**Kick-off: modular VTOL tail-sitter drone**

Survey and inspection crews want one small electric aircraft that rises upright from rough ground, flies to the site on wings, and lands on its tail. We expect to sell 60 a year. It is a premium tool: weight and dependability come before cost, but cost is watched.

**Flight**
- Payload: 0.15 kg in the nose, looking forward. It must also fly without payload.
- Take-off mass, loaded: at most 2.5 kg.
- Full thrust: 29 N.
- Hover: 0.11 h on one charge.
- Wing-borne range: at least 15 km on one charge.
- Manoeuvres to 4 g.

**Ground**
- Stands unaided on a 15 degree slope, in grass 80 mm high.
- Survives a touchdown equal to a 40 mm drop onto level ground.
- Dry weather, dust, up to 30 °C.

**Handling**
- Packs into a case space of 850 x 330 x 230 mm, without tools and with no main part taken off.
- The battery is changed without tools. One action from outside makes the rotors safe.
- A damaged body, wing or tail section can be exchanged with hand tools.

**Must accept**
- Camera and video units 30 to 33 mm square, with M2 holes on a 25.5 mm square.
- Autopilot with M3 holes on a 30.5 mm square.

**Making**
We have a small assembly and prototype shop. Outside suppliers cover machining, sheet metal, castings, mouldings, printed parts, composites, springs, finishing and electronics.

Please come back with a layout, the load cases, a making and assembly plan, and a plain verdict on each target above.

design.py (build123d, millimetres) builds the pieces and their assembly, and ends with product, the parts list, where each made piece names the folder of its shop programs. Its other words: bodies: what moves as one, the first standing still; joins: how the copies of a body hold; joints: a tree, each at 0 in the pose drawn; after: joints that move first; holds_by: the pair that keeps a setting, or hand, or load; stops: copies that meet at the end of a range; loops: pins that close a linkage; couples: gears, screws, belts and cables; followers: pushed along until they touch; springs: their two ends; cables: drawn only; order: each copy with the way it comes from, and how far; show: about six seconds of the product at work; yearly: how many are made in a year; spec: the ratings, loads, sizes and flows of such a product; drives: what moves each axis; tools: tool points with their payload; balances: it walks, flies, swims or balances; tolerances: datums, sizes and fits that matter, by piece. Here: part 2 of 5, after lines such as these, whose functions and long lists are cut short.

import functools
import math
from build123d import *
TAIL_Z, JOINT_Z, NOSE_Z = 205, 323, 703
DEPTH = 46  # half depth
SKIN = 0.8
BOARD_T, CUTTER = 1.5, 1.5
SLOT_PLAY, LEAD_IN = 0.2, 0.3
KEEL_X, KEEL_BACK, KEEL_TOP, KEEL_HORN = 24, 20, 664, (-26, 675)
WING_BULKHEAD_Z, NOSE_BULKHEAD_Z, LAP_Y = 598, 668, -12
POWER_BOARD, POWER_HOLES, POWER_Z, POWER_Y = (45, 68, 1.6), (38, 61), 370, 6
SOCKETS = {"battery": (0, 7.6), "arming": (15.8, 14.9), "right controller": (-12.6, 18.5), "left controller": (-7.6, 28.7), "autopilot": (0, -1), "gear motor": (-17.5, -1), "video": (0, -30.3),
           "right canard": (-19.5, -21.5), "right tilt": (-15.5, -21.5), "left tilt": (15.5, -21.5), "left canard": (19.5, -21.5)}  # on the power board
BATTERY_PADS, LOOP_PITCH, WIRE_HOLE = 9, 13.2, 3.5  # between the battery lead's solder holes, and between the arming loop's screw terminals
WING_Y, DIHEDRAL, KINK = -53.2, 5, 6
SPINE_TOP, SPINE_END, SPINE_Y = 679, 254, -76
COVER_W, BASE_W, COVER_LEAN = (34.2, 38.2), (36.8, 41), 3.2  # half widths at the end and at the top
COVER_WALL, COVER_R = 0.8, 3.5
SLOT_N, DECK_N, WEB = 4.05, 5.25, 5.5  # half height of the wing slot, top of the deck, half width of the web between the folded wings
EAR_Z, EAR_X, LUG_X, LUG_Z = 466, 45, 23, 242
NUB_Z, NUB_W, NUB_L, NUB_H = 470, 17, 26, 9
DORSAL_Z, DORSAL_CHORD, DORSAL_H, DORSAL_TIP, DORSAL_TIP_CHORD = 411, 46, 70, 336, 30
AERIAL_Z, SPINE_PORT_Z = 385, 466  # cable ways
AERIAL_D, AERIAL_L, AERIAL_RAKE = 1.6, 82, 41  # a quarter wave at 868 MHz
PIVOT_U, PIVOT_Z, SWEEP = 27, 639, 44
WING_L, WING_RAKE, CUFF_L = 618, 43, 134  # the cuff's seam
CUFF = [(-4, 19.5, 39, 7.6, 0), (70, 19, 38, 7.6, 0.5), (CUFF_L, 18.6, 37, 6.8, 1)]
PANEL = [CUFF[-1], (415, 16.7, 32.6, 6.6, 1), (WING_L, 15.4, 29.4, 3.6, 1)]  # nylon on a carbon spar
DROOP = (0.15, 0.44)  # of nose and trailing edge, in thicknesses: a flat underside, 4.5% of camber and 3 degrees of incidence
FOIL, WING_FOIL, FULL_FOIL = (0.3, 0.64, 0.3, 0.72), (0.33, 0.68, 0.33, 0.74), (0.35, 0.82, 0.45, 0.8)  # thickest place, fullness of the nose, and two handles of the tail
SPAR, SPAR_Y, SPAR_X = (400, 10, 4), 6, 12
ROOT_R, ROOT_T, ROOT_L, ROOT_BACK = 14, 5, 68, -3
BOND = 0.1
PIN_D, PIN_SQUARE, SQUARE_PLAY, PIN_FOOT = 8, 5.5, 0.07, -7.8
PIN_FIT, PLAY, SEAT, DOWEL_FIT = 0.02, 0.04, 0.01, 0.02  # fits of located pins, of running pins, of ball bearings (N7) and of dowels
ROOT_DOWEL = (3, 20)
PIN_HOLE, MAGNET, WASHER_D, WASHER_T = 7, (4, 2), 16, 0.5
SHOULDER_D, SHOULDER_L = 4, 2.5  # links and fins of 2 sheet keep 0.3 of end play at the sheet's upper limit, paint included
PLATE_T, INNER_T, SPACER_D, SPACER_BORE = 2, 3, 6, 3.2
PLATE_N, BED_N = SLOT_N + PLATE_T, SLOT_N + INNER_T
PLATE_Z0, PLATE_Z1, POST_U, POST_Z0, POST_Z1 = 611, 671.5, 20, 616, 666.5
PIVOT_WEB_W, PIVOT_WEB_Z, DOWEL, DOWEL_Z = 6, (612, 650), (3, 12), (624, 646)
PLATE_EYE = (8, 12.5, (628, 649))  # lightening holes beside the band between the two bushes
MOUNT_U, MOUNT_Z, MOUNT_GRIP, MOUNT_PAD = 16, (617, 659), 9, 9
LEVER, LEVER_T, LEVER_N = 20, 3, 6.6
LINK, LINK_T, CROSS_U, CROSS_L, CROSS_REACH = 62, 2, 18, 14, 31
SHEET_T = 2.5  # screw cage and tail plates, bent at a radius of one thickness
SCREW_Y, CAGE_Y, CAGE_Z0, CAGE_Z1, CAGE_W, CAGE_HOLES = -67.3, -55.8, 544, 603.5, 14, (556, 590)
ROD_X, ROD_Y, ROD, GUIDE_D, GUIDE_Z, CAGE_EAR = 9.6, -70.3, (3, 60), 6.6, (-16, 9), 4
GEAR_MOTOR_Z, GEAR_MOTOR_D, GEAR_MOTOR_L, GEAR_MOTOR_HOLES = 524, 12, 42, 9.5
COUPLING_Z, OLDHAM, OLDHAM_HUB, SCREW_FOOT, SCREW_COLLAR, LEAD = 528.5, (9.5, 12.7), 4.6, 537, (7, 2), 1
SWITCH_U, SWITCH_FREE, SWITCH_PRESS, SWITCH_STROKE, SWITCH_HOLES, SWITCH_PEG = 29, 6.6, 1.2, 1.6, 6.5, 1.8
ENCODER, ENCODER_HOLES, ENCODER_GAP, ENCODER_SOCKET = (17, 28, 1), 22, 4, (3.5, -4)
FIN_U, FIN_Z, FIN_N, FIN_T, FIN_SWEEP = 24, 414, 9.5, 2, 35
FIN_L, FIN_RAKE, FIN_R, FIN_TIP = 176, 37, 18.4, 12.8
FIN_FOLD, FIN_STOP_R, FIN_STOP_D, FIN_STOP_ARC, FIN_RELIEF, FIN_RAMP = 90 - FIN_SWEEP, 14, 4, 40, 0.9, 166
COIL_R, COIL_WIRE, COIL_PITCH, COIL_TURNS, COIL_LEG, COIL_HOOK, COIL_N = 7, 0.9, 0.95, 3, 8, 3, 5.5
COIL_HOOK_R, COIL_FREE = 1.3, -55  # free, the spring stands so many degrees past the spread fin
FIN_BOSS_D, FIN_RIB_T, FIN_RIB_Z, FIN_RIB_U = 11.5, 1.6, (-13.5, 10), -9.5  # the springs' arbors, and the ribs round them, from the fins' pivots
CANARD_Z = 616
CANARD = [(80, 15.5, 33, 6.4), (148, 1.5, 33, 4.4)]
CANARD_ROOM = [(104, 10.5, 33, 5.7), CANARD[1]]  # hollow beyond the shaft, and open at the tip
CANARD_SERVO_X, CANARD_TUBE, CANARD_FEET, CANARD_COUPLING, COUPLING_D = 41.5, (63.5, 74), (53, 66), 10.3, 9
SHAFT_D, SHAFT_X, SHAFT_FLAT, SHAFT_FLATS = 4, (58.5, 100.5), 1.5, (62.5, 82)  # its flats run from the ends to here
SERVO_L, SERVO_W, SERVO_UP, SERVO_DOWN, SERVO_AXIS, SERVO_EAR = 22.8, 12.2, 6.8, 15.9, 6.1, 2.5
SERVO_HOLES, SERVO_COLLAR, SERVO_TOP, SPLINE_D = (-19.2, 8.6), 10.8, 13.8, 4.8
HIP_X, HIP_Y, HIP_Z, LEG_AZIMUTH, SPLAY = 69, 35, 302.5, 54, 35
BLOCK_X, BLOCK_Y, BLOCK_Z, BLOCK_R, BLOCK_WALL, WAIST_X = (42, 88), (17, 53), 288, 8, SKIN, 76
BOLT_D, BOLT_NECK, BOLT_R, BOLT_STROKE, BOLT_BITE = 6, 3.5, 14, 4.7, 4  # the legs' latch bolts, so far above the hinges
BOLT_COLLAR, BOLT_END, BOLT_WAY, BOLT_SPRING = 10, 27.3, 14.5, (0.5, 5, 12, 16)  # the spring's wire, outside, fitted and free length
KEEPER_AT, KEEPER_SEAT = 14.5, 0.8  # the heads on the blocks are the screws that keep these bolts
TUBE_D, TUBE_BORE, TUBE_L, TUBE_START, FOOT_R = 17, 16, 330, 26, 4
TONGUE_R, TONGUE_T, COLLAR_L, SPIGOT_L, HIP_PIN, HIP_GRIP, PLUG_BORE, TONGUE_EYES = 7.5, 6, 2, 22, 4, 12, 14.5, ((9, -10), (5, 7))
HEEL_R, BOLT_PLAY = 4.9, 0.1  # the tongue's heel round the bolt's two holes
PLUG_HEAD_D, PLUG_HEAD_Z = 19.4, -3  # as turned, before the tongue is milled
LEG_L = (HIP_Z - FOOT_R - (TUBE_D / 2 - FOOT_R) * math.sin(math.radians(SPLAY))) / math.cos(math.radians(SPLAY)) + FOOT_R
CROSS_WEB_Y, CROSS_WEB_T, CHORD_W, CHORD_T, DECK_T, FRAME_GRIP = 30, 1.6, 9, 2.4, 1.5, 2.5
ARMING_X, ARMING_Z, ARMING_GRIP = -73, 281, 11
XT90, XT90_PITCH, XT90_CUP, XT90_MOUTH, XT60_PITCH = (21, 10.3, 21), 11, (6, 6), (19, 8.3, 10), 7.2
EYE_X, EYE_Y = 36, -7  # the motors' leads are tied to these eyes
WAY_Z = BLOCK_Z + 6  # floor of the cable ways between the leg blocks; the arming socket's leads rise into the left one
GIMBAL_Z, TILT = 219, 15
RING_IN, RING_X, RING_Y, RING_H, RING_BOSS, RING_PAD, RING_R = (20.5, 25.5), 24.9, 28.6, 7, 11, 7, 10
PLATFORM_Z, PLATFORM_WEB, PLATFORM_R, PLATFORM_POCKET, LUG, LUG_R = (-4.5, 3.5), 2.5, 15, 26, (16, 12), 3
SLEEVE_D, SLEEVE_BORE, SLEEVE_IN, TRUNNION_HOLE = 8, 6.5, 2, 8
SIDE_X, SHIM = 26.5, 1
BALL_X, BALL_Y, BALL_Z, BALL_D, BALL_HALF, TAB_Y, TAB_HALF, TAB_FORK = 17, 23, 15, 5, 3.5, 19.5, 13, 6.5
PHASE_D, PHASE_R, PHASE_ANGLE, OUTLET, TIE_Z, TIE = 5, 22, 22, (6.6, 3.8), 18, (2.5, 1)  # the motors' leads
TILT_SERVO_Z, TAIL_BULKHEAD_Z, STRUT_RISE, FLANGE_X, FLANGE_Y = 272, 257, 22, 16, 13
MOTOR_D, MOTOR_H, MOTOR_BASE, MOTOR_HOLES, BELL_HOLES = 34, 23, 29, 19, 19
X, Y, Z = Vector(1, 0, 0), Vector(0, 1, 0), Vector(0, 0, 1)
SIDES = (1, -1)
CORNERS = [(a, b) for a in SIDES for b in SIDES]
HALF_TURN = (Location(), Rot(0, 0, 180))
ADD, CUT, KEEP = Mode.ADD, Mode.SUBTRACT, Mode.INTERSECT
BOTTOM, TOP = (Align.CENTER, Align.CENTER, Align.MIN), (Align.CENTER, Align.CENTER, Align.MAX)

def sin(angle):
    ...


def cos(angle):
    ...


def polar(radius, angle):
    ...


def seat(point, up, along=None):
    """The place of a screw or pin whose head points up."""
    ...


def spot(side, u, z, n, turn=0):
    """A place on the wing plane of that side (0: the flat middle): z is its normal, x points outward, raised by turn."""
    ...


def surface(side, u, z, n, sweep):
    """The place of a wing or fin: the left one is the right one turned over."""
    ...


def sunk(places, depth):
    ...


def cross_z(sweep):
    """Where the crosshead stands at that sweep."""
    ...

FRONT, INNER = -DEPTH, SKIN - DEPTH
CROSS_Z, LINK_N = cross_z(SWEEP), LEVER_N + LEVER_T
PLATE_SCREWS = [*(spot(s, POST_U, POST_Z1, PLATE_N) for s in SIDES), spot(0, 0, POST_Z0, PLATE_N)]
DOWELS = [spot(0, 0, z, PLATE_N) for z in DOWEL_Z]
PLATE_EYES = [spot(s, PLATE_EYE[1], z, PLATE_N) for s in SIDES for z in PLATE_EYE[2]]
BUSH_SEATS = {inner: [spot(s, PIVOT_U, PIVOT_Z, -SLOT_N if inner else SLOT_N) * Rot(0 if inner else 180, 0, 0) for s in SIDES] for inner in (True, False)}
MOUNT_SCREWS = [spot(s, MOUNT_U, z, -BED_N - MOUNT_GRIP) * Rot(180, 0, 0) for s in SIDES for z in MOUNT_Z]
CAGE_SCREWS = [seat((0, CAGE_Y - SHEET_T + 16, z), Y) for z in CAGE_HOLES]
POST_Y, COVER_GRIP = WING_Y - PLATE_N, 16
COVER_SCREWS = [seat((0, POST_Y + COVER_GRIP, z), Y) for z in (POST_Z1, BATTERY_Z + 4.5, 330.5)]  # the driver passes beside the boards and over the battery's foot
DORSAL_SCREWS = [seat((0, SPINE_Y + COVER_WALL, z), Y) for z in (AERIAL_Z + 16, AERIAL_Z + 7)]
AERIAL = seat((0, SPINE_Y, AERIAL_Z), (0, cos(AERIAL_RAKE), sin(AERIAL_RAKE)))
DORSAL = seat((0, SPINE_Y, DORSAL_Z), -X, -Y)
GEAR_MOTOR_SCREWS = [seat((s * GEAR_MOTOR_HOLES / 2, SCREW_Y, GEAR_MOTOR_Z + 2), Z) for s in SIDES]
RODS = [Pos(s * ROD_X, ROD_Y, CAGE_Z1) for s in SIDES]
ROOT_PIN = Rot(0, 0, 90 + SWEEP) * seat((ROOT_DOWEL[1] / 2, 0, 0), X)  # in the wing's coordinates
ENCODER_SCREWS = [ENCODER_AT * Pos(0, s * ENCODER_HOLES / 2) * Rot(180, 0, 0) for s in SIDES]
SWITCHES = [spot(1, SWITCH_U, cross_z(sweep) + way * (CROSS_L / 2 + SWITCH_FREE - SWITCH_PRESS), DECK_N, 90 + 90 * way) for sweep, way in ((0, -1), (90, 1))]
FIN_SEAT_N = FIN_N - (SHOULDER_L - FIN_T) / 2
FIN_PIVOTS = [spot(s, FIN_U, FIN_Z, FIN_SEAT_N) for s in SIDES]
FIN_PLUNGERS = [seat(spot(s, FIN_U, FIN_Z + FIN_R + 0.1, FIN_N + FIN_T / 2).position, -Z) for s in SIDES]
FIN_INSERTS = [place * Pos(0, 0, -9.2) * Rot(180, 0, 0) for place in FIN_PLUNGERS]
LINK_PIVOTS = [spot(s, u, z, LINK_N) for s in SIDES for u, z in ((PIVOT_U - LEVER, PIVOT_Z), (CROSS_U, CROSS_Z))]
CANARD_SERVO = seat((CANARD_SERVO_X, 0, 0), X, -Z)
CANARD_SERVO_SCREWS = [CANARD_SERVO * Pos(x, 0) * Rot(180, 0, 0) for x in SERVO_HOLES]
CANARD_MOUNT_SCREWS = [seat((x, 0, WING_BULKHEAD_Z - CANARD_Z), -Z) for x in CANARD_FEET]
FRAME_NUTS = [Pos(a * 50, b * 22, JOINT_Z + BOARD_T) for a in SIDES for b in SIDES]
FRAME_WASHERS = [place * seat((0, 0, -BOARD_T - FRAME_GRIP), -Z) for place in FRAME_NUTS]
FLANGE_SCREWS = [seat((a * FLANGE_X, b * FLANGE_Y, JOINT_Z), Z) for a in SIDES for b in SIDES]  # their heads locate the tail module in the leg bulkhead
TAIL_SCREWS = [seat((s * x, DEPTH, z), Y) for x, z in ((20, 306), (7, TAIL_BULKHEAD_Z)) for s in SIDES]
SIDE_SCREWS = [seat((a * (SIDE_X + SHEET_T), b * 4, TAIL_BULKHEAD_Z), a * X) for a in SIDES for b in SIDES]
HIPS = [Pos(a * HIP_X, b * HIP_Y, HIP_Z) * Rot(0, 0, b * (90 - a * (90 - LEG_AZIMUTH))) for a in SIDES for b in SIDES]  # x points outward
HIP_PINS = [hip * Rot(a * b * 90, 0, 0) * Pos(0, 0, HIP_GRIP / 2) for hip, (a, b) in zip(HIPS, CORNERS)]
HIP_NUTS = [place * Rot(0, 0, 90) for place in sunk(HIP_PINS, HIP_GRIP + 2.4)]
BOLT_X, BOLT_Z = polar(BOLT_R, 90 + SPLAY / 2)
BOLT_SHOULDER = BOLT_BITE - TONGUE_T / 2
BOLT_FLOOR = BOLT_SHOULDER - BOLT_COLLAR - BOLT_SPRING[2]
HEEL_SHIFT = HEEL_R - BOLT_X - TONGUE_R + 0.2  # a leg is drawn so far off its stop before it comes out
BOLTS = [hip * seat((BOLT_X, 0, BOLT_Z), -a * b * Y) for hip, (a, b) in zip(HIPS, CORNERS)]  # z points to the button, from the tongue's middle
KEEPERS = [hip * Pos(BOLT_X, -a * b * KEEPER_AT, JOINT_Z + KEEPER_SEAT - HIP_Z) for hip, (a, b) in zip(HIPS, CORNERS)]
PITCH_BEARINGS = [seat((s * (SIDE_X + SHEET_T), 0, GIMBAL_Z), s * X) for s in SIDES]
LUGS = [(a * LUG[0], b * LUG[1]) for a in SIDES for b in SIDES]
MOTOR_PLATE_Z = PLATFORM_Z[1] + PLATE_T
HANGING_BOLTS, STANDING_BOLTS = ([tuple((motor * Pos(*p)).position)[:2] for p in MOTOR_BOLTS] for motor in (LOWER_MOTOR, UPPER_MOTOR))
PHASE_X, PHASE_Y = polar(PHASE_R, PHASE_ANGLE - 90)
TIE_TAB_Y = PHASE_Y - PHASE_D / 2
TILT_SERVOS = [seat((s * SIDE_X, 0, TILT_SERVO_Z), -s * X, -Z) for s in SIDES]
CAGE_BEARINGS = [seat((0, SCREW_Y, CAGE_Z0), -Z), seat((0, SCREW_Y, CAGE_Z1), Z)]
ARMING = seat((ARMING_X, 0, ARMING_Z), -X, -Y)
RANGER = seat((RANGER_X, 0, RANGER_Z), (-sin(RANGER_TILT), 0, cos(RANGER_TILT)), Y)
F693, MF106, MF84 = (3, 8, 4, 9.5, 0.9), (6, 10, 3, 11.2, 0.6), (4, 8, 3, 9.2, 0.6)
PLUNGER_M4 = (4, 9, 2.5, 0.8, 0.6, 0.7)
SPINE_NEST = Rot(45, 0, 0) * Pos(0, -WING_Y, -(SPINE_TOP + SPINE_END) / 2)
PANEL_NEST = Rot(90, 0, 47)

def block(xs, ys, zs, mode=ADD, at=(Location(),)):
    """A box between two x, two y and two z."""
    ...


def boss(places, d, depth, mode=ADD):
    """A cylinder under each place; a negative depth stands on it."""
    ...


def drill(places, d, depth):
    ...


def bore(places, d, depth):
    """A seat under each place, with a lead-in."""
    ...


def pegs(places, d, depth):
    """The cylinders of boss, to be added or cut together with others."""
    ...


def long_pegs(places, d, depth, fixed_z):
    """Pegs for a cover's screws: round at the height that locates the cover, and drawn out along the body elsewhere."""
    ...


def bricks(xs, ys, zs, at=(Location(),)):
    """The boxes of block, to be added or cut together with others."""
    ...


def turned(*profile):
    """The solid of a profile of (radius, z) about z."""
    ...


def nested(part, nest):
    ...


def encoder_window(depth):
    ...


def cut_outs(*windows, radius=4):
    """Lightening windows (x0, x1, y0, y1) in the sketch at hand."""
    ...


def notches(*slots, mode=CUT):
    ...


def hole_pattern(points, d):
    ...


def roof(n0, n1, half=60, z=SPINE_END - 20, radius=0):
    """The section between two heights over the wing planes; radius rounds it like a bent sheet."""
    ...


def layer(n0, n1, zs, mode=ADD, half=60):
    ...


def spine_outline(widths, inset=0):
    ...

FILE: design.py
def make_spine_base():
    """Floor and deck with the slot for the wings between them, joined by a hollow web."""
    start, end, deck_y = SPINE_END + 4, CAGE_Z1 + 1.5, WING_Y - DECK_N + 0.5
    bed = (PLATE_Z0 - 0.4, PLATE_Z1 + 0.4)
    with BuildPart() as deck:
        layer(SLOT_N, DECK_N, (start, end))
        layer(SLOT_N, FIN_N - 0.6, (start, FIN_Z + FIN_R - 2))  # a rim under the fins
        with BuildPart(mode=CUT):
            layer(DECK_N, 20, (start + 1.2, end))
            with BuildSketch(Plane.XZ.offset(50)):
                Polygon(*spine_outline(COVER_W, COVER_WALL + 1.9), align=None)
            extrude(amount=30, mode=KEEP)
        for z in FIN_RIB_Z:  # two ribs from rim to rim carry the fins' lift across the spine, and back their heels
            layer(SLOT_N, FIN_SEAT_N, (FIN_Z + z - FIN_RIB_T / 2, FIN_Z + z + FIN_RIB_T / 2))
        for s in SIDES:  # and one joins them beside each pivot
            block((-FIN_RIB_T / 2, FIN_RIB_T / 2), [s * z for z in FIN_RIB_Z], (DECK_N - 0.5, FIN_SEAT_N), at=[spot(s, FIN_U + FIN_RIB_U, FIN_Z, 0)])
        with BuildSketch(Plane.XZ.offset(50)):
            Polygon(*spine_outline(COVER_W, COVER_WALL + 0.9), align=None)
            cut_outs(*[(s * 8, s * 28, z0, z1) for s in SIDES for z0, z1 in ((266, 326), (331, 397), (448, 490), (495, 536))], *[(s * 11, s * 30, 560, 594) for s in SIDES])
            notches(*[(s * 33.3, s * 60, end - 7, end + 1) for s in SIDES])  # the wings pass here when they are fitted
        extrude(amount=20, mode=KEEP)
    with BuildPart() as nose:  # with the bed of the pivot plates
        with BuildSketch(Plane.XZ.offset(DEPTH)):
            Polygon(*spine_outline(BASE_W), align=None)
            fillet(vertices().group_by(Axis.Y)[-1], 7)
            notches((-60, 60, SPINE_END, end))
        extrude(amount=16)
        layer(SLOT_N, 20, (end, SPINE_TOP), CUT)
        layer(-PLATE_N, 20, (end, PIVOT_Z + 22), CUT)
        with BuildPart(mode=CUT):
            layer(-PLATE_N, 20, (PIVOT_Z, SPINE_TOP))
            with BuildSketch(Plane.XZ.offset(DEPTH)):
                with Locations((0, SPINE_TOP - 21.5)):
                    RectangleRounded(2 * BASE_W[1] - 4, 40, 5.5)
            extrude(amount=20, mode=KEEP)
        layer(-BED_N, 0, bed, CUT, PIVOT_U + 10)
        block((-KEEL_X, KEEL_X), (FRONT + 1, WING_Y), bed, CUT)  # the front shell's pads reach through to the inner plate
    low, high = DECK_N - 0.5, FIN_N + FIN_T
    with BuildPart() as stop:  # it takes the blow of the opening fin along its length
        with BuildSketch():
            SlotArc(Edge.make_circle(FIN_STOP_R, start_angle=180, end_angle=180 + FIN_STOP_ARC), FIN_STOP_D)
        extrude(amount=(high - low) / 2, both=True)
    with BuildSketch(Plane.XZ.offset(DEPTH)) as ears:
        with Locations(*[(s * (EAR_X - 4.5), EAR_Z) for s in SIDES]):
            SlotOverall(22, 9, rotation=90)
        with Locations(*[(s * LUG_X, LUG_Z + 9) for s in SIDES]):
            SlotOverall(18, 6, rotation=90)
    with BuildPart() as base:
        with BuildSketch(Plane.XZ.offset(DEPTH)):
            Polygon(*spine_outline(BASE_W), align=None)
            notches((-60, 60, end, SPINE_TOP))
            cut_outs(*[(s * 8, s * 30, z, z + 62) for s in SIDES for z in range(265, 590, 67)])
        extrude(amount=1)
        add([nose.part, deck.part, extrude(ears.sketch, amount=3.6, mode=Mode.PRIVATE), *bricks((-WEB, WEB), (FRONT, deck_y), (start, end))])
        block((1 - WEB, WEB - 1), (FRONT, CAGE_Y + 1.1), (start + 1.2, end - 1.2), CUT)
        add([*(post for p in COVER_SCREWS[1:] for post in pegs([p * Pos(0, 0, FRONT - p.position.Y)], 9.6, FRONT - POST_Y)),
             *(post for p in CAGE_SCREWS for post in pegs([p * Pos(0, 0, FRONT - p.position.Y)], 9.6, FRONT - CAGE_Y)),
             *bricks((-CAGE_W / 2 - 1.4, CAGE_W / 2 + 1.4), (CAGE_Y + 1.1, deck_y), (CAGE_Z0 - 1.4, end)),  # trough of the screw cage
             *bricks((-8.5, 8.5), (deck_y, SCREW_Y - 6.5), (GEAR_MOTOR_Z, GEAR_MOTOR_Z + 2)),  # the gear motor's wall and its gussets
             *bricks((-0.75, 0.75), (deck_y, SCREW_Y), (GEAR_MOTOR_Z - 10, GEAR_MOTOR_Z), [Pos(s * 7.75, 0) for s in SIDES]),
             *pegs([switch * Pos(s * SWITCH_HOLES / 2, 0, -0.5) for switch in SWITCHES for s in SIDES], SWITCH_PEG, -5),
             *bricks((-3, 3), (-1.5, 1.5), (DECK_N - 0.5, DECK_N + 3.3), [spot(s, 13, cross_z(sweep) + way * (CROSS_L / 2 + 1.52), 0) for s in SIDES for sweep, way in ((0, -1), (90, 1))]),  # the crosshead's stops
             # pivots, stops, spring posts and detent blocks of the fins
             *pegs(FIN_PIVOTS, FIN_BOSS_D, FIN_SEAT_N - DECK_N + 0.5),
             *(surface(s, FIN_U, FIN_Z, (low + high) / 2, 0) * stop.part for s in SIDES),
             *pegs([spot(s, FIN_U + COIL_R + COIL_WIRE / 2 + 1.5, FIN_Z + COIL_LEG - 1.5, DECK_N + 2.5) for s in SIDES], 3, 3),
             *bricks((-4.5, 4.5), (0, 9), (DECK_N - 0.5, FIN_N + FIN_T / 2 + 4.5), [spot(1, FIN_U, FIN_Z + FIN_R + 0.3, 0), spot(-1, FIN_U, FIN_Z + FIN_R + 0.3, 0, 180)])])
        add([*bricks((-CAGE_W / 2 - 0.2, CAGE_W / 2 + 0.2), (CAGE_Y, -70), (CAGE_Z0 - 0.2, end)), *pegs(GEAR_MOTOR_SCREWS, 2.3, 2), *pegs([Pos(0, SCREW_Y, GEAR_MOTOR_Z + 2)], 5.1, 2),
             *pegs(FIN_PIVOTS, 4, 7), *pegs(FIN_PLUNGERS, PLUNGER_M4[0] + 0.3, 10), *pegs(FIN_INSERTS, 5, 5), *long_pegs(COVER_SCREWS, 3.4, 20, POST_Z1), *pegs(CAGE_SCREWS, 2.9, 20), *pegs([spot(s, PIVOT_U, PIVOT_Z, 0) for s in SIDES], PIN_D + 3, 12), *encoder_window(8),
             *pegs([seat((0, FRONT, z), Y) for z in (SPINE_PORT_Z, AERIAL_Z)], 7, 16)], mode=CUT)
        block((-60, 60), (FRONT - 0.2, FRONT + 1), (SPINE_END - 1, JOINT_Z), CUT)  # the tail module slides in under the spine
    return nested(base.part, SPINE_NEST)


def nub_outline(inset):
    with BuildSketch() as outline:
        with BuildLine():
            w, top, tip = NUB_W / 2 - inset, NUB_L / 2 - inset, inset - NUB_L / 2
            Polyline((-w, -4), (-w, top), (w, top), (w, -4))
            Bezier((w, -4), (w, tip + 4), (3, tip), (0, tip))
            Bezier((0, tip), (-3, tip), (-w, tip + 4), (-w, -4))
        make_face()
        fillet(vertices().group_by(Axis.Y)[-1], 2)
    return outline.sketch


def make_aerial_nub():
    """The video aerial looks out through it."""
    with BuildPart() as nub:
        loft([Pos(0, 0, z) * nub_outline(inset) for z, inset in ((0, 0), (NUB_H * 0.45, 0.4), (NUB_H * 0.8, 1.8), (NUB_H, 4))])
        block((-5, 5), (-6, 8), (-COVER_WALL, 0))
        block((-4.1, 4.1), (-5.1, 7.1), (-COVER_WALL, 5), CUT)
    return nub.part


def foil(x, lead, chord, thick, camber=0, shape=FOIL):
    """A section across x, its nose toward +y; camber lowers nose and trailing edge."""
    peak, nose, shoulder, waist = shape
    front, back = (-camber * droop * thick for droop in DROOP)
    with BuildSketch(Plane.YZ.offset(x)) as section:
        with BuildLine():
            for s in SIDES:
                crest, edge = s * thick / 2, back + s * 0.06 * thick
                for curve, end in (([(0, 0), (0, nose), (peak * (1 - nose), 1), (peak, 1)], front), ([(peak, 1), (peak + shoulder * (1 - peak), 1), (waist, 0.59), (1, 0)], edge)):
                    Bezier(*[(lead - chord * c, end + t * (crest - end)) for c, t in curve])
            Line((lead - chord, back + 0.06 * thick), (lead - chord, back - 0.06 * thick))
        make_face()
    return section.sketch


def make_dorsal_fin():
    """Hollow between root and tip; the radio's aerial runs through it, and ends in a channel in the tip."""
    rise = DORSAL_TIP - DORSAL_Z
    rows = [(0, 0, DORSAL_CHORD, 6), (DORSAL_H / 2, 0.42 * rise, DORSAL_CHORD - 3, 5.4), (DORSAL_H, rise, DORSAL_TIP_CHORD, 4)]
    with BuildPart() as fin:
        loft([foil(*row) for row in rows])
        with BuildPart(mode=CUT):
            loft([foil(x, lead - 2.2, 0.76 * chord, thick - 1.9) for x, lead, chord, thick in rows])
            block((-1, 8), (-22.5, 0), (-5, 5), CUT)  # for the screws
            block((DORSAL_H - 12, DORSAL_H + 1), (2 * rise, 0), (-5, 5), CUT)
        drill([seat((0, p.position.Z - DORSAL_Z, 0), -X) for p in DORSAL_SCREWS], 1.7, 6.5)
        drill(sunk([DORSAL.inverse() * AERIAL], -3), AERIAL_D + 0.3, 2 * DORSAL_H)
    return fin.part


# ---------------------------------------------------------------- wings and sweep drive

ROOT_HOLE = ROOT_PIN * Pos(0, 0, ROOT_R - ROOT_DOWEL[1] / 2)


def make_wing_root():
    slot = SPAR[1] + BOND
    with BuildPart() as root:
        with BuildSketch():
            Circle(ROOT_R)
            notches((0, ROOT_L, ROOT_BACK, ROOT_R), mode=ADD)
            fillet(vertices().filter_by(lambda v: abs(v.Y - ROOT_BACK) < 0.01 and v.X < ROOT_R), 2.5)
            cut_outs((SPAR_X - 2.5, ROOT_L + 10, SPAR_Y - slot / 2, SPAR_Y + slot / 2), radius=2.5)
            fillet(vertices().group_by(Axis.X)[-1], 0.8)
            Circle(PIN_D / 2, mode=CUT)
        extrude(amount=ROOT_T / 2, both=True)
        chamfer(root.edges().filter_by(GeomType.CIRCLE).filter_by(lambda e: abs(e.radius - PIN_D / 2) < 0.01), 0.3)
        drill([ROOT_HOLE], ROOT_DOWEL[0] - DOWEL_FIT, 2 * ROOT_R)
    return root.part


def wing_room(x, lead, chord, thick, height):
    """The panel's hollow: it grips the spar, and follows the camber toward both edges."""
    front, back = SPAR_Y + SPAR[1] / 2 + BOND, SPAR_Y - SPAR[1] / 2 - BOND
    stations = [(lead - 1.8, -0.07, 0.26), (front, 0, 0.5), (back, 0, 0.5), (lead - 0.64 * chord, -0.12, 0.4), (lead - 0.82 * chord, -0.27, 0.13)]  # place, middle in thicknesses, half height in heights
    with BuildSketch(Plane.YZ.offset(x)) as section:
        Polygon(*[(y, mid * thick + s * half * height) for s in SIDES for y, mid, half in stations[::s]], align=None)
    return section.sketch


@functools.cache
def wing_cuff():
    with BuildPart() as cuff:
        loft([foil(*row, FULL_FOIL if row != CUFF[-1] else WING_FOIL) for row in CUFF], ruled=True)
        Cylinder(ROOT_R + BOND, 10, mode=CUT)
        block((-10, 6), (-30, 0), (-5, 5), CUT)
        block((-30, 2), (-40, 0), (-5, 5), CUT, [Rot(0, 0, SWEEP)])  # a punch reaches the root's dowel here
        block((-10, 0), (0, ROOT_R + BOND), (-5, 5), CUT)
        block((0, ROOT_R + 3), (ROOT_BACK - 4, 0), (-ROOT_T / 2 - BOND, ROOT_T / 2 + BOND), CUT)
        block((0, ROOT_L + 0.5), (ROOT_BACK - BOND, ROOT_R + BOND), (-ROOT_T / 2 - BOND, ROOT_T / 2 + BOND), CUT)
        block((0, CUFF_L), (SPAR_Y - SPAR[1] / 2 - BOND, SPAR_Y + SPAR[1] / 2 + BOND), (-SPAR[2] / 2 - BOND, SPAR[2] / 2 + BOND), CUT)
        with BuildSketch(Plane.YZ.offset(ROOT_L + 1)):  # hollow behind the root
            Polygon((ROOT_BACK - 1.1, 1.9), (-11.5, -0.2), (-11.5, -1.2), (ROOT_BACK - 1.1, -2.3), align=None)
        extrude(amount=2 * ROOT_R - ROOT_L, mode=CUT)
        loft([wing_room(x, *CUFF[-1][1:4], SPAR[2] + 2 * BOND) for x in (ROOT_L + 0.5, CUFF_L)], mode=CUT)
    return cuff.part


def make_right_wing_cuff():
    return wing_cuff()


def make_left_wing_cuff():
    return mirror(wing_cuff(), about=Plane.XY)


@functools.cache
def wing_panel():
    end, lead, chord = PANEL[-1][:3]
    with BuildPart() as panel:
        loft([foil(*row, WING_FOIL) for row in PANEL], ruled=True)
        loft([*(wing_room(*row[:4], SPAR[2] + 2 * BOND) for row in PANEL[:2]), wing_room(*PANEL[-1][:4], 1.3)], ruled=True, mode=CUT)
        with BuildSketch():
            Polygon((end - 0.5, lead + 1), (end - 0.5, lead - 0.5), (end - WING_RAKE - 1.5, lead - chord - 2), (end + 1, lead - chord - 2), (end + 1, lead + 1), align=None)
        extrude(amount=5, both=True, mode=CUT)  # the raked tip is open, and drains the panel
    return panel.part


def make_right_wing_panel():
    return nested(wing_panel(), PANEL_NEST)


def make_left_wing_panel():
    return nested(mirror(wing_panel(), about=Plane.XY), PANEL_NEST)


def make_wing_spar():
    with BuildPart() as spar:
        block((SPAR_X, SPAR_X + SPAR[0]), (SPAR_Y - SPAR[1] / 2, SPAR_Y + SPAR[1] / 2), (-SPAR[2] / 2, SPAR[2] / 2))
    return spar.part


PIN_TOP, PIN_CROSS_HOLE = LINK_N - 0.2, seat((0, PIN_D / 2, 0), Y)


def pin_profile():
    r = (PIN_D - PIN_FIT) / 2
    return [(0, PIN_FOOT), (r - 0.4, PIN_FOOT), (r, PIN_FOOT + 0.4), (r, PIN_TOP - 0.4), (r - 0.4, PIN_TOP), (0, PIN_TOP)]


def make_wing_pin():
    """Slides into the root; a dowel through both carries the sweep torque in double shear, and clocks its square to the wing."""
    with BuildPart() as pin:
        add(turned(*pin_profile()))
        with BuildSketch(Plane.XY.offset(LEVER_N)):
            Circle(PIN_D)
            Rectangle(PIN_SQUARE - SQUARE_PLAY, PIN_SQUARE - SQUARE_PLAY, mode=CUT)
        extrude(amount=LEVER_T, mode=CUT)
        drill([PIN_CROSS_HOLE], ROOT_DOWEL[0], PIN_D)
        drill([Pos(0, 0, PIN_TOP)], 3, PIN_HOLE)
        drill([Pos(0, 0, PIN_FOOT)], MAGNET[0] + BOND, -MAGNET[1])  # for the encoder's magnet
    return pin.part


def plate_outline(inner):
    """A pivot plate seen from the front, as (x, z)."""
    foot, ear = (MOUNT_U + 5, 15) if inner else (KINK + 4, 7)
    edge = [(foot, PLATE_Z0), (PIVOT_U + 8.5, PIVOT_Z - ear), (PIVOT_U + 8.5, PIVOT_Z + ear), (POST_U + 4.5, PLATE_Z1)]
    with BuildSketch() as outline:
        Polygon(*edge, *[(-x, z) for x, z in edge[::-1]], align=None)
        fillet(vertices(), 4)
    return outline.sketch


def make_pivot_plate(inner):
    n0, thick = (-BED_N, INNER_T) if inner else (SLOT_N, PLATE_T)
    with BuildPart() as plate:
        extrude(roof(n0, n0 + thick, z=PLATE_Z0, radius=thick), amount=PLATE_Z1 - PLATE_Z0, dir=Z)
        extrude(Plane.XZ.offset(40) * plate_outline(inner), amount=30, dir=-Y, mode=KEEP)
        bore(BUSH_SEATS[inner], PIN_D + 2, thick)
        drill(sunk(PLATE_SCREWS, -1), 3 if inner else 3.4, 16)
        drill(COVER_SCREWS[:1], 3.4, 20)
        drill(DOWELS, DOWEL[0] + PIN_FIT, 16)
        drill(PLATE_EYES, PLATE_EYE[0], 16)
        if inner:
            drill(MOUNT_SCREWS, 3, MOUNT_GRIP + thick)
            drill(ENCODER_SCREWS, 2, 10)
    return plate.part


def make_inner_pivot_plate():
    return make_pivot_plate(True)


def make_outer_pivot_plate():
    return make_pivot_plate(False)


def make_pivot_web():
    """Stands between the pivot plates; its dowels keep the wings' bushes in line and take the plates' shear."""
    with BuildPart() as web:
        with BuildSketch():
            notches((-PIVOT_WEB_W / 2, PIVOT_WEB_W / 2, *PIVOT_WEB_Z), mode=ADD)
            fillet(vertices(), 1)
            hole_pattern([(0, POST_Z0)], SPACER_BORE)
            hole_pattern([(0, z) for z in DOWEL_Z], DOWEL[0] - DOWEL_FIT)
        extrude(amount=SLOT_N, both=True)
    return web.part

def make_ring(bore, outside, length):
    with BuildPart() as ring:
        Cylinder(outside / 2, length, align=TOP)
        Hole(bore / 2)
    return ring.part


def make_plate_spacer():
    with BuildPart() as spacer:
        add(make_ring(SPACER_BORE, SPACER_D, 2 * SLOT_N))
        chamfer(spacer.edges().filter_by(GeomType.CIRCLE).sort_by(SortBy.RADIUS)[-2:], 0.3)
    return spacer.part


def make_thrust_washer():
    """Bonded to the root; its gauge is chosen to leave the wing 0.1 of end play."""
    return make_ring(PIN_D + 0.4, WASHER_D, WASHER_T)


def make_sweep_lever():
    with BuildPart() as lever:
        with BuildSketch():
            Circle(7)
            with Locations((LEVER, 0)):
                Circle(4)
            hull = [(x + r * 3 / LEVER, s * r * math.sqrt(1 - (3 / LEVER) ** 2)) for x, r, s in ((0, 7, -1), (LEVER, 4, -1), (LEVER, 4, 1), (0, 7, 1))]
            Polygon(*hull, align=None)
            Rectangle(PIN_SQUARE, PIN_SQUARE, mode=CUT)
            hole_pattern([(LEVER, 0)], 3)
        extrude(amount=LEVER_T)
    return lever.part


def make_sweep_link():
    with BuildPart() as link:
        with BuildSketch():
            with Locations((0, 0), (LINK, 0)):
                Circle(4)
            notches((0, LINK, -2.75, 2.75), mode=ADD)
            fillet(vertices().filter_by(lambda v: abs(abs(v.Y) - 2.75) < 0.01), 4)
            hole_pattern([(0, 0), (LINK, 0)], SHOULDER_D)
        extrude(amount=LINK_T)
    return link.part


def bent_strip(path, thickness, width, plane):
    """A strip along a path on its mid-line, bent at an inner radius of one thickness."""
    with BuildPart() as strip:
        with BuildSketch(plane):
            with BuildLine():
                FilletPolyline(*path, radius=1.5 * thickness)
                offset(amount=thickness / 2, side=Side.BOTH, kind=Kind.ARC)
            make_face()
        extrude(amount=width / 2, both=True)
    return strip.part


def cage_outline():
    """An end wall of the cage as (x, y): the links pass under the ears that hold the guide rods."""
    with BuildSketch() as outline:
        notches((-CAGE_W / 2, CAGE_W / 2, ROD_Y, -40), mode=ADD)
        with Locations((0, ROD_Y)):
            SlotCenterToCenter(2 * ROD_X, 2 * CAGE_EAR)
        fillet(vertices().filter_by(lambda v: abs(abs(v.X) - CAGE_W / 2) < 0.01 and v.Y < -50), 1)
    return outline.sketch


def make_screw_cage():
    floor, mid = CAGE_Y - SHEET_T / 2, SHEET_T / 2
    with BuildPart() as cage:
        add(bent_strip([(-90, CAGE_Z0 + mid), (floor, CAGE_Z0 + mid), (floor, CAGE_Z1 - mid), (-90, CAGE_Z1 - mid)], SHEET_T, 40, Plane.YZ))
        extrude(Pos(0, 0, CAGE_Z0 - 1) * cage_outline(), amount=CAGE_Z1 - CAGE_Z0 + 2, mode=KEEP)
        for place, bearing in zip(CAGE_BEARINGS, (MF106, MF84)):
            bore([place], bearing[1] - SEAT, SHEET_T + 0.2)
        drill(RODS, ROD[0] - DOWEL_FIT, ROD[1])
        drill(RODS, ROD[0], SHEET_T)  # the rods slide through this wall, and are pressed into the other
        drill(CAGE_SCREWS, 2.5, 17)
    return cage.part


SCREW_TOP = CAGE_Z1 + 7.2
SCREW_THREADS = [(4, SCREW_TOP, CAGE_Z1 + 0.6), (6, CAGE_Z1 - 3, CAGE_Z0 + 3.5)]  # diameter, top, bottom


def screw_profile():
    collar, thread_end, r = CAGE_Z0 - MF106[4], CAGE_Z1 - 3, SCREW_COLLAR[0] / 2
    return [(0, SCREW_FOOT), (1.6, SCREW_FOOT), (2, SCREW_FOOT + 0.4), (2, collar - SCREW_COLLAR[1]), (r, collar - SCREW_COLLAR[1]), (r, collar), (3, collar),
            (3, thread_end - 1), (2, thread_end), (2, SCREW_TOP - 0.5), (1.5, SCREW_TOP), (0, SCREW_TOP)]


def make_lead_screw():
    """M6 x 1, with an M4 end for the locknut and a stub for the coupling."""
    return turned(*screw_profile())


GUIDES = sunk(RODS, CAGE_Z1 - CROSS_Z - GUIDE_Z[1])


def make_crosshead():
    """Holds the lead nut, and slides on the two guide rods, which take any difference between the wings' loads."""
    ends = (CROSS_Z - CROSS_L / 2, CROSS_Z + CROSS_L / 2)
    with BuildPart() as head:
        layer(DECK_N + 0.25, LINK_N, ends, half=CROSS_REACH)
        block((-ROD_X, ROD_X), (WING_Y - LINK_N + 1, SCREW_Y - 5.6), ends)
        boss(GUIDES, GUIDE_D, GUIDE_Z[1] - GUIDE_Z[0])
        drill(GUIDES, ROD[0] + PLAY, GUIDE_Z[1] - GUIDE_Z[0])
        with BuildSketch(Plane.XY.offset(CROSS_Z)):
            with Locations((0, SCREW_Y)):
                RegularPolygon(5.05, 6, major_radius=False)
            notches((-5.83, 5.83, SCREW_Y, -80), mode=ADD)
        extrude(amount=2.65, both=True, mode=CUT)
        drill([Pos(0, SCREW_Y, ends[1])], 6.6, CROSS_L)
        block((-2, 2), (WING_Y, WING_Y - DECK_N - 1), ends, CUT)  # passes over the tips of the cage's screws
        drill(LINK_PIVOTS[1::2], 4, 6)
    return head.part


def make_board(size, holes, d):
    with BuildPart() as board:
        with BuildSketch():
            RectangleRounded(size[0], size[1], 2)
            hole_pattern(holes, d)
        extrude(amount=size[2])
    return board.part


def make_encoder_board():
    return make_board(ENCODER, [(0, s * ENCODER_HOLES / 2) for s in SIDES], 2.2)


def make_power_board():
    x, y = SOCKETS["battery"]
    with BuildPart() as board:
        add(make_board(POWER_BOARD, [(a * POWER_HOLES[0] / 2, b * POWER_HOLES[1] / 2) for a, b in CORNERS], 2.4))
        drill([Pos(x + s * BATTERY_PADS / 2, y) for s in SIDES], WIRE_HOLE, -POWER_BOARD[2])
    return board.part


# ---------------------------------------------------------------- fins and canards

def make_fin():
    stop, lost = 180 + FIN_SWEEP, math.degrees(0.3 / FIN_STOP_R)
    hook = Vector(COIL_R, -COIL_LEG - 1)
    with BuildPart() as fin:
        with BuildSketch():
            Circle(FIN_R)
            Polygon((0, FIN_R), (0, -FIN_R), (33, -FIN_R), (FIN_L - FIN_RAKE, -FIN_TIP), (FIN_L + 2, FIN_TIP), align=None)
            fillet(vertices().group_by(Axis.X)[-1], 0.6)
            SlotArc(Edge.make_circle(FIN_STOP_R, start_angle=stop + lost, end_angle=stop + FIN_STOP_ARC + FIN_FOLD - lost), FIN_STOP_D + 0.6, mode=CUT)
            SlotArc(Edge.make_circle(FIN_R - FIN_RELIEF + 8, start_angle=120, end_angle=FIN_RAMP), 16, mode=CUT)  # the ball runs free here; the ramp ends at the notch's edge
            hole_pattern([(-FIN_R - 0.7, 0)], 2.8)  # the detent's notch
            hole_pattern([(0, 0)], SHOULDER_D)
            hole_pattern([tuple(hook.rotate(Axis.Z, FIN_SWEEP))[:2]], 1.5)
        extrude(amount=FIN_T / 2, both=True)
    return fin.part


def make_fin_spring(side=1):
    """A torsion spring: one leg bears on a post of the deck, the other is hooked into the fin."""
    rise = COIL_TURNS * COIL_PITCH
    with BuildPart() as spring:
        Cylinder(COIL_R + COIL_WIRE / 2, rise + COIL_WIRE, align=BOTTOM)
        Hole(COIL_R - COIL_WIRE / 2)
        boss([seat((COIL_R, 0, COIL_WIRE / 2), -side * Y)], COIL_WIRE - 0.02, COIL_LEG)
        with BuildLine(Plane.YZ.offset(COIL_R)) as leg:
            FilletPolyline((0, rise + COIL_WIRE / 2), (-side * (COIL_LEG + 1), rise + COIL_WIRE / 2), (-side * (COIL_LEG + 1), rise + COIL_WIRE / 2 + COIL_HOOK), radius=COIL_HOOK_R)
        with BuildSketch(Plane(origin=leg.line @ 0, z_dir=leg.line % 0)):
            Circle(COIL_WIRE / 2 - 0.01)
        sweep()
    return spring.part


def make_right_fin_spring():
    return make_fin_spring(1)


def make_left_fin_spring():
    return make_fin_spring(-1)


def make_canard():
    with BuildPart() as canard:
        loft([foil(*row) for row in CANARD])
        with BuildPart(mode=CUT):  # the socket is keyed by the shaft's flat
            boss([seat((SHAFT_X[1] + 0.5, 0, 0), X)], SHAFT_D + BOND, 30)
            block((SHAFT_FLATS[1] + 0.5, 150), (SHAFT_FLAT + BOND, 5), (-5, 5), CUT)
        loft([foil(x, lead - 1.2, 0.78 * chord, thick - 1.8) for x, lead, chord, thick in CANARD_ROOM], mode=CUT)
    return canard.part


def make_canard_shaft():
    with BuildPart() as shaft:
        boss([seat((SHAFT_X[1], 0, 0), X)], SHAFT_D, SHAFT_X[1] - SHAFT_X[0])
        for xs in zip(SHAFT_X, SHAFT_FLATS):
            block(xs, (-5, 5), (SHAFT_FLAT, 5), CUT)
    return shaft.part


def servo_window(places, depth):
    block((SERVO_AXIS - SERVO_L - 0.25, SERVO_AXIS + 0.25), (-SERVO_W / 2 - 0.25, SERVO_W / 2 + 0.25), depth, CUT, places)


def make_canard_mount():
    floor, wall = WING_BULKHEAD_Z + BOARD_T - CANARD_Z, CANARD_SERVO_X + SERVO_EAR
    with BuildPart() as mount:
        block((wall, CANARD_TUBE[1] - 2), (-8, 8), (floor, floor + 1.5))
        block((wall, wall + 4), (-8, 8), (floor, 22.5))
        boss([seat((CANARD_TUBE[1], 0, 0), X)], 9.5, CANARD_TUBE[1] - CANARD_TUBE[0])
        block((CANARD_TUBE[0], CANARD_TUBE[1] - 2), (-3.5, 3.5), (floor, -2))
        boss(sunk(CANARD_SERVO_SCREWS, SERVO_EAR), 5.2, 7)
        for s in SIDES:
            block((wall, wall + 12), (s * 6.8, s * 8), (floor, floor + 8))
        boss(sunk(CANARD_MOUNT_SCREWS, BOARD_T), 5.6, 7)
        drill(sunk(CANARD_MOUNT_SCREWS, BOARD_T), 1.7, 6)
        servo_window([CANARD_SERVO], (0, 8))
        drill(CANARD_SERVO_SCREWS, 1.7, 10.2)
        drill([seat((CANARD_TUBE[1], 0, 0), X)], 5.5 + BOND, CANARD_TUBE[1] - CANARD_TUBE[0])
    return mount.part


# ---------------------------------------------------------------- legs

def saddle_outline(inset):
    """The two leg blocks of one side with the waist between them."""
    with BuildSketch() as outline:
        notches(*[(BLOCK_X[0] + inset, BLOCK_X[1] - inset, s * (BLOCK_Y[0] + inset), s * (BLOCK_Y[1] - inset)) for s in SIDES],
                (BLOCK_X[0] + inset, WAIST_X - inset, -BLOCK_Y[1] / 2, BLOCK_Y[1] / 2), mode=ADD)
        fillet(vertices().filter_by(lambda v: v.X > WAIST_X + 1), BLOCK_R - inset)
        fillet(vertices().filter_by(lambda v: abs(v.X - WAIST_X + inset) < 0.01), 2 + inset)
        fillet(vertices().group_by(Axis.X)[0], 5.5 - inset)
    return outline.sketch


@functools.cache
def saddles(inset):
    with BuildPart() as solid:
        extrude(Pos(0, 0, BLOCK_Z + inset) * saddle_outline(inset), amount=JOINT_Z - BLOCK_Z - 2 * inset)
        fillet(solid.edges().filter_by(Plane.XY), 4 - inset)
        mirror(about=Plane.YZ)
    return solid.part


def heel_outline(grow=0):
    """The tongue above its hinge, in the leg's coordinates."""
    x, z, r = -BOLT_X, BOLT_Z, HEEL_R + grow
    lean = 90 - SPLAY / 2 - math.degrees(math.acos((TONGUE_R - HEEL_R) / BOLT_R))  # of its flanks
    flank = [polar(TONGUE_R + grow, lean), (x + r * cos(lean), z + r * sin(lean)), (x, z)]
    with BuildSketch() as outline:
        Circle(TONGUE_R + grow)
        SlotArc(bolt_arc(), 2 * r)
        Polygon(*flank, *[(-u, v) for u, v in flank[::-1]], align=None)
    return outline.sketch


def bolt_arc(more=0):
    """The bolt's way through the heel as the leg folds."""
    return Edge.make_circle(BOLT_R, start_angle=90 - SPLAY / 2, end_angle=90 + SPLAY / 2 + more)


def make_leg_frame():
    """Four leg blocks, tied across by a deck and by two webs whose lower chords run on to the hips."""
    half, cheek, top = TONGUE_T / 2 + 0.2, HIP_GRIP / 2, JOINT_Z - DECK_T
    web, chord = (CROSS_WEB_Y, CROSS_WEB_Y + CROSS_WEB_T), (CROSS_WEB_Y - 3, CROSS_WEB_Y - 3 + CHORD_W)
    with BuildSketch(Plane.XZ) as swing:  # the slot's two lower ends are the leg's stops
        SlotArc(bolt_arc(SPLAY), 2 * HEEL_R + 0.6)
        Circle(TONGUE_R + 0.4)
        Polygon((TONGUE_R + 0.4, 0), (HEEL_R + 0.2 - BOLT_X, BOLT_Z), polar(BOLT_R, 90 + SPLAY / 2), polar(BOLT_R, 90 + 1.5 * SPLAY), (0, 0), align=None)
        for angle in (0, SPLAY):
            Rectangle(2 * TONGUE_R, 40, rotation=angle, align=(Align.CENTER, Align.MAX))
        Polygon((0, 0), (0, -30), polar(35, SPLAY - 90), align=None)
        with Locations(Rot(0, 0, SPLAY)):  # the heel comes in along this way
            notches((-HEEL_SHIFT - HEEL_R + BOLT_X - 0.2, 0, -40, BOLT_Z + 1), mode=ADD)
    slot = extrude(swing.sketch, amount=half, both=True)
    nut_slots = [Pos(0, 0, HIP_Z) * seat((p.position.X, p.position.Y, 0), Z, hip.x_axis.direction) for p, hip in zip(sunk(HIP_NUTS, -1.2), HIPS)]
    with BuildPart() as clevises:
        add([*bricks((-11, 30), (-cheek, cheek), (-20, 5), HIPS), *bricks((-11, 30), (-1.5, 1.5), (0, 20), HIPS), *bricks((-18.5, 10.5), (-half - 1.2, half + 1.2), (-8, 20), HIPS),
             *pegs(sunk(BOLTS, -BOLT_END), BOLT_D + 2.4, BOLT_END - BOLT_FLOOR + 1.2),
             *bricks((-45, -10), (-0.5, 0.5), (-20, 20), HIPS), *pegs(sunk(HIP_PINS, -16), 8.6, 32),
             *bricks((-4.2, 4.2), (-2.5, 2.5), (-20, 4.5), nut_slots), *bricks((-4, 4), (-8.5, 8.5), (-12, 0), [RANGER * Rot(0, 0, 90) * Pos(s * 3, 0) for s in SIDES])])
        add(saddles(BLOCK_WALL / 2), mode=KEEP)
    eyes, reach, cup = [Pos(s * EYE_X, EYE_Y, JOINT_Z) for s in SIDES], HIP_X - 6, XT90[2] + XT90_CUP[1] + 1
    wide, high = XT90[0] / 2 + BOND, XT90[1] / 2 + BOND
    with BuildPart() as frame:
        add(saddles(0))
        add(saddles(BLOCK_WALL), mode=CUT)
        add([clevises.part, *bricks((-BLOCK_X[0] - 5, BLOCK_X[0] + 5), (-web[1], web[1]), (top, JOINT_Z)),
             *bricks((-reach, reach), web, (BLOCK_Z + 0.5, JOINT_Z - 0.5), HALF_TURN), *bricks((-reach, reach), chord, (BLOCK_Z, BLOCK_Z + CHORD_T), HALF_TURN),
             *bricks((-reach, reach), (FLANGE_Y + 6.5, web[1]), (JOINT_Z - FRAME_GRIP, JOINT_Z), HALF_TURN),
             *pegs(sunk(FRAME_NUTS, BOARD_T), 8, FRAME_GRIP), *pegs(sunk(TAIL_SCREWS[:2], SKIN), 6, DEPTH - SKIN - CROSS_WEB_Y - 0.5),
             *pegs(KEEPERS, 6.6, 5), *bricks((-wide - 1.1, wide + 1.1), (-high - 1.1, BLOCK_Z - ARMING_Z + 0.5), (-cup - 1.2, 0), [ARMING])])  # holds the arming socket, and walls off its cups
        add([*(hip * slot for hip in HIPS), *pegs(sunk(HIP_PINS, -22), 6.4, 22), *pegs(HIP_PINS, HIP_PIN, HIP_GRIP + 4.5), *bricks((-2.85, 2.85), (-1.3, 1.3), (-20, 3.3), nut_slots),
             *pegs(sunk(BOLTS, -BOLT_END), BOLT_D, BOLT_END + BOLT_WAY), *pegs(BOLTS, BOLT_D - 0.4, -BOLT_FLOOR), *pegs(KEEPERS, 4, 4), *pegs(KEEPERS, 3.2, 7),
             *bricks((31, 60), (-12, 12), (WAY_Z, JOINT_Z), HALF_TURN), *bricks((-9, 9), (-FLANGE_Y - 6.5, FLANGE_Y + 6.5), (top, JOINT_Z)),  # ways for cables and air
             *pegs([seat((x, 40, 305), Y) for x in (-32, 0, 32)], 13, 80), *pegs([Pos(s * 51, t * 44, BLOCK_Z + 2) for s in SIDES for t in SIDES], 5, 3),
             *pegs(FRAME_NUTS, 3.4, 5), *pegs(FRAME_WASHERS, 7.4, BLOCK_Z - JOINT_Z), *pegs(FLANGE_SCREWS, 2.9, 4), *pegs(sunk(TAIL_SCREWS[:2], SKIN), 3.5, 5.5),
             *pegs([RANGER], 6, 12), *bricks((-wide, wide), (-high, high), (-cup, 0), [ARMING]), *bricks((-9, 9), (0, WAY_Z - ARMING_Z), (-cup, -XT90[2]), [ARMING])], mode=CUT)
        boss(eyes, 12, DECK_T)
        drill(eyes, 7, DECK_T)
        block((-2, 2), (0, 7), (-DECK_T, 0), CUT, eyes)  # the leads snap in from the side
    return frame.part


PLUG_TOP = BOLT_R + HEEL_R + 0.1


def plug_profile():
    r, spigot, end = TUBE_D / 2, (TUBE_BORE - BOND) / 2, -TUBE_START - SPIGOT_L
    return [(0, PLUG_TOP), (PLUG_HEAD_D / 2, PLUG_TOP), (PLUG_HEAD_D / 2, PLUG_HEAD_Z), (r, PLUG_HEAD_Z - 3), (r, -TUBE_START), (spigot, -TUBE_START), (spigot, end + 0.6), (spigot - 0.6, end),
            (PLUG_BORE / 2, end), (PLUG_BORE / 2, -TUBE_START - 1), (0, -TUBE_START - 1)]


def make_leg_plug():
    """Its origin is the hinge; the tube lies along -z. The bolt's neck runs in the heel's slot, and its collar drops into the hole at either end."""
    with BuildPart() as plug:
        add(turned(*plug_profile()))
        with BuildSketch(Plane.XZ):
            add(heel_outline())
            notches((-TONGUE_R, TONGUE_R, -TUBE_START + COLLAR_L, 0), (-TUBE_D, TUBE_D, -TUBE_START + COLLAR_L, -100), mode=ADD)
            SlotArc(bolt_arc(), BOLT_NECK + 0.4, mode=CUT)
            hole_pattern([(s * BOLT_X, BOLT_Z) for s in SIDES], BOLT_D + BOLT_PLAY)
            hole_pattern([(0, 0)], HIP_PIN)
            for d, z in TONGUE_EYES:
                hole_pattern([(0, z)], d)
        extrude(amount=TUBE_D, both=True, mode=KEEP)
        for s in SIDES:
            block((-TUBE_D, TUBE_D), (s * TONGUE_T / 2, s * TUBE_D), (-TUBE_START + COLLAR_L, PLUG_TOP), CUT)
    return plug.part


BOLT_GROOVES = [(BOLT_SHOULDER, TONGUE_T / 2 + 0.6 + BOLT_STROKE), (KEEPER_AT - 1.5, KEEPER_AT + 1.5 + BOLT_STROKE)]  # for the heel, and for the keeper's tip


def bolt_profile():
    r, neck, start = (BOLT_D - PLAY) / 2, BOLT_NECK / 2, BOLT_SHOULDER - BOLT_COLLAR
    (a, b), (c, d) = BOLT_GROOVES
    return [(0, start), (r, start), (r, a - LEAD_IN), (r - LEAD_IN, a), (neck, a), (neck, b), (r, b), (r, c), (neck, c), (neck, d), (r, d), (r, BOLT_END - 0.6), (r - 0.6, BOLT_END), (0, BOLT_END)]


def make_latch_bolt():
    """Snaps into the heel by itself when the leg reaches its stop; a finger on its end frees the leg."""
    return turned(*bolt_profile())


def make_latch_spring():
    wire, outside, fitted, _ = BOLT_SPRING
    with BuildPart() as spring:
        Cylinder(outside / 2, fitted, align=BOTTOM)
        Hole(outside / 2 - wire)
    return spring.part


def make_leg_tube():
    return make_ring(TUBE_BORE, TUBE_D, TUBE_L)


def make_foot():
    length = LEG_L - TUBE_START - TUBE_L
    with BuildPart() as foot:
        Cylinder(TUBE_D / 2, length, align=TOP)
        fillet(foot.edges().group_by(Axis.Z)[0], FOOT_R)
        Cylinder((TUBE_BORE - BOND) / 2, 10, align=BOTTOM)
        drill([Pos(0, 0, 10)], TUBE_BORE - 5, 14)
    return foot.part


# ---------------------------------------------------------------- gimbal

SIDE_TOP = JOINT_Z - DECK_T


def side_outline():
    """The upright of a tail plate, as (y, z)."""
    with BuildSketch() as outline:
        edge = [(7.5, GIMBAL_Z - 7.5), (9.5, TAIL_BULKHEAD_Z), (FLANGE_Y + 5, SIDE_TOP - 14), (FLANGE_Y + 5, SIDE_TOP + 30)]
        Polygon(*edge, *[(-y, z) for y, z in edge[::-1]], align=None)
        fillet(vertices().group_by(Axis.Y)[0], 7)
        notches((-SERVO_W / 2 - 0.25, SERVO_W / 2 + 0.25, TILT_SERVO_Z - SERVO_AXIS - 0.25, TILT_SERVO_Z - SERVO_AXIS + SERVO_L + 0.25))
        cut_outs((-11, 11, 297, 311), (-3.5, 3.5, 228, 251), radius=3)
    return outline.sketch


def make_tail_plate():
    mid = SHEET_T / 2
    with BuildPart() as plate:
        add(bent_strip([(SIDE_X + mid, GIMBAL_Z - 20), (SIDE_X + mid, SIDE_TOP - mid), (0, SIDE_TOP - mid)], SHEET_T, 60, Plane.XZ))
        extrude(Plane.YZ.offset(FLANGE_X - 5) * side_outline(), amount=30, dir=X, mode=KEEP)
        bore(PITCH_BEARINGS[:1], F693[1] - SEAT, SHEET_T)
        drill(SIDE_SCREWS[:2], 2.9, SHEET_T)
        drill([TILT_SERVOS[0] * Pos(x, 0) for x in SERVO_HOLES], 2, SHEET_T)
        drill(FLANGE_SCREWS[:2], 2.5, 8)
    return plate.part


def make_tail_bulkhead():
    """Ties the tail plates together and steadies the tail shells."""
    zs = (TAIL_BULKHEAD_Z - 3.3, TAIL_BULKHEAD_Z + 3.3)
    with BuildPart() as bulkhead:
        with BuildSketch(Plane.XY.offset(zs[0])):
            notches((-SIDE_X, SIDE_X, -7.4, 7.4), (-3, 3, 0, DEPTH - 5), (-10.3, 10.3, DEPTH - 9, DEPTH - 3.4),
                    *[(s * 3.7, s * 10.3, DEPTH - 9, DEPTH - SKIN) for s in SIDES], mode=ADD)
            cut_outs(*[(s * 4, s * 19, -5, 5) for s in SIDES], radius=2)
        extrude(amount=zs[1] - zs[0])
        with BuildSketch(Plane.YZ):  # the front strut rises over the motors' leads
            Polygon((-7.4, zs[0]), (0, zs[0]), (0, zs[1]), (3.2 - DEPTH, zs[1] + STRUT_RISE), (3.2 - DEPTH, zs[0] + STRUT_RISE), align=None)
        extrude(amount=1.5, both=True)
        drill(sunk(SIDE_SCREWS, SHEET_T), 3.5, 5.5)
        drill(sunk(TAIL_SCREWS[2:], SKIN), 3.5, 5.5)
    return bulkhead.part


def ring_outline():
    with BuildSketch() as outline:
        RectangleRounded(2 * RING_X, 2 * RING_Y, RING_R + RING_Y - RING_IN[1])
        RectangleRounded(2 * RING_IN[0], 2 * RING_IN[1], RING_R, mode=CUT)
    return outline.sketch


def make_gimbal_ring():
    with BuildPart() as ring:
        extrude(ring_outline(), amount=RING_BOSS / 2, both=True)
        for a in SIDES:
            for b in SIDES:
                block((a * RING_PAD, a * 30), (-30, 30), (b * RING_H / 2, b * RING_BOSS), CUT)
        bore([seat((0, s * RING_Y, 0), s * Y) for s in SIDES], F693[1] - SEAT, RING_Y)
        drill([seat((30, 0, 0), X)], 3, 60)
    return ring.part


TRUNNIONS = [seat((0, s * (RING_IN[1] - SHIM), 0), s * Y) for s in SIDES]


def lug_arms():
    for s in SIDES:
        SlotCenterToCenter(2 * math.hypot(*LUG), 2 * LUG_R, rotation=math.degrees(math.atan2(s * LUG[1], LUG[0])))


def make_motor_platform():
    low, high = PLATFORM_Z
    with BuildPart() as platform:
        with BuildSketch(Plane.XY.offset(low)):
            Circle(PLATFORM_R)
            Rectangle(7, 2 * (RING_IN[1] - SHIM))
            lug_arms()
            fillet(vertices().filter_by(lambda v: abs(math.hypot(v.X, v.Y) - PLATFORM_R) < 0.01 and abs(v.Y) > 0.01), 2.1)
            hole_pattern(LUGS, 2.5)
            hole_pattern(HANGING_BOLTS, 3.4)
            Circle(SLEEVE_D / 2, mode=CUT)
        extrude(amount=high - low)
        drill([Pos(0, 0, high)], PLATFORM_POCKET, high - low - PLATFORM_WEB)  # room for the heads of both motors' screws
        drill(TRUNNIONS, 3, TRUNNION_HOLE)
    return platform.part


SLEEVE_L = MOTOR_PLATE_Z - PLATFORM_Z[0] + 2 * SLEEVE_IN


def make_motor_sleeve():
    """Passes through the platform into the bearing bores of both motors, and centres them on each other."""
    with BuildPart() as sleeve:
        add(make_ring(SLEEVE_BORE, SLEEVE_D - PIN_FIT, SLEEVE_L))
        chamfer(sleeve.edges().filter_by(GeomType.CIRCLE).sort_by(SortBy.RADIUS)[-2:], LEAD_IN)
    return sleeve.part


def motor_plate_outline():
    with BuildSketch() as outline:
        Circle(MOTOR_BASE / 2)
        lug_arms()
        notches((-TAB_HALF, TAB_HALF, 0, 40), (-4, 4, 0, -40), mode=ADD)
        notches((-TAB_FORK, TAB_FORK, MOTOR_BASE / 2 + 0.3, 40))
    return outline.sketch


def tab_outline():
    """The bent-up fork for the two ball links, as (x, z); the motor's bell turns between its arms."""
    with BuildSketch() as outline:
        Polygon((TAB_HALF, 0), (TAB_HALF, BALL_Z - 6.5), (BALL_X + 3.2, BALL_Z - 2), (BALL_X + 3.2, BALL_Z + 3.2), (BALL_X - 3.2, BALL_Z + 3.2), (TAB_FORK, BALL_Z - 2.2), (TAB_FORK, 0), align=None)
        fillet(vertices().filter_by(lambda v: v.X > TAB_HALF + 0.1), 2)
        mirror(about=Plane.YZ)
    return outline.sketch


def tie_tab_outline():
    """The other tab, as (x, z): each motor's lead is tied to one of its two fingers, clear of the bell."""
    inner, outer, low, high = PHASE_X - PHASE_D / 2, PHASE_X + PHASE_D / 2, TIE_Z - TIE[0] / 2 - 0.5, TIE_Z + TIE[0] / 2 + 0.5
    edge = [(4, 0), (4, low - 4.5), (outer, low - 4.5), (outer, high), (outer + 1, high), (outer + 1, high + 2), (inner - 1, high + 2), (inner - 1, high), (inner, high), (inner, low)]
    with BuildSketch() as outline:
        Polygon(*edge, *[(-x, z) for x, z in edge[::-1]], align=None)
        fillet(vertices().filter_by(lambda v: v.Y > 1), 0.4)
    return outline.sketch


def make_motor_plate():
    level, tie_y = MOTOR_PLATE_Z - PLATE_T / 2, TIE_TAB_Y - PLATE_T
    with BuildPart() as plate:
        extrude(Pos(0, 0, PLATFORM_Z[1]) * motor_plate_outline(), amount=PLATE_T)
        for way, face, outline in ((1, TAB_Y, tab_outline()), (-1, tie_y, tie_tab_outline())):
            bend, mid = face - 2 * way * PLATE_T, face - way * PLATE_T / 2
            block((-TAB_HALF, TAB_HALF), (bend, way * 50), (0, 10), CUT)
            with BuildPart():
                add(bent_strip([(0, level), (mid, level), (mid, 40)], PLATE_T, 60, Plane.YZ))
                extrude(Plane.XZ.offset(-bend) * outline, amount=10, dir=way * Y, mode=KEEP)
        drill([Pos(*p, 10) for p in LUGS], 2.9, 10)
        drill([Pos(*p, 10) for p in STANDING_BOLTS], 3.4, 10)
        drill([Pos(0, 0, 10)], SLEEVE_D + 0.5, 10)
        drill([seat((s * BALL_X, TAB_Y, BALL_Z), Y) for s in SIDES], 2, PLATE_T)
    return plate.part
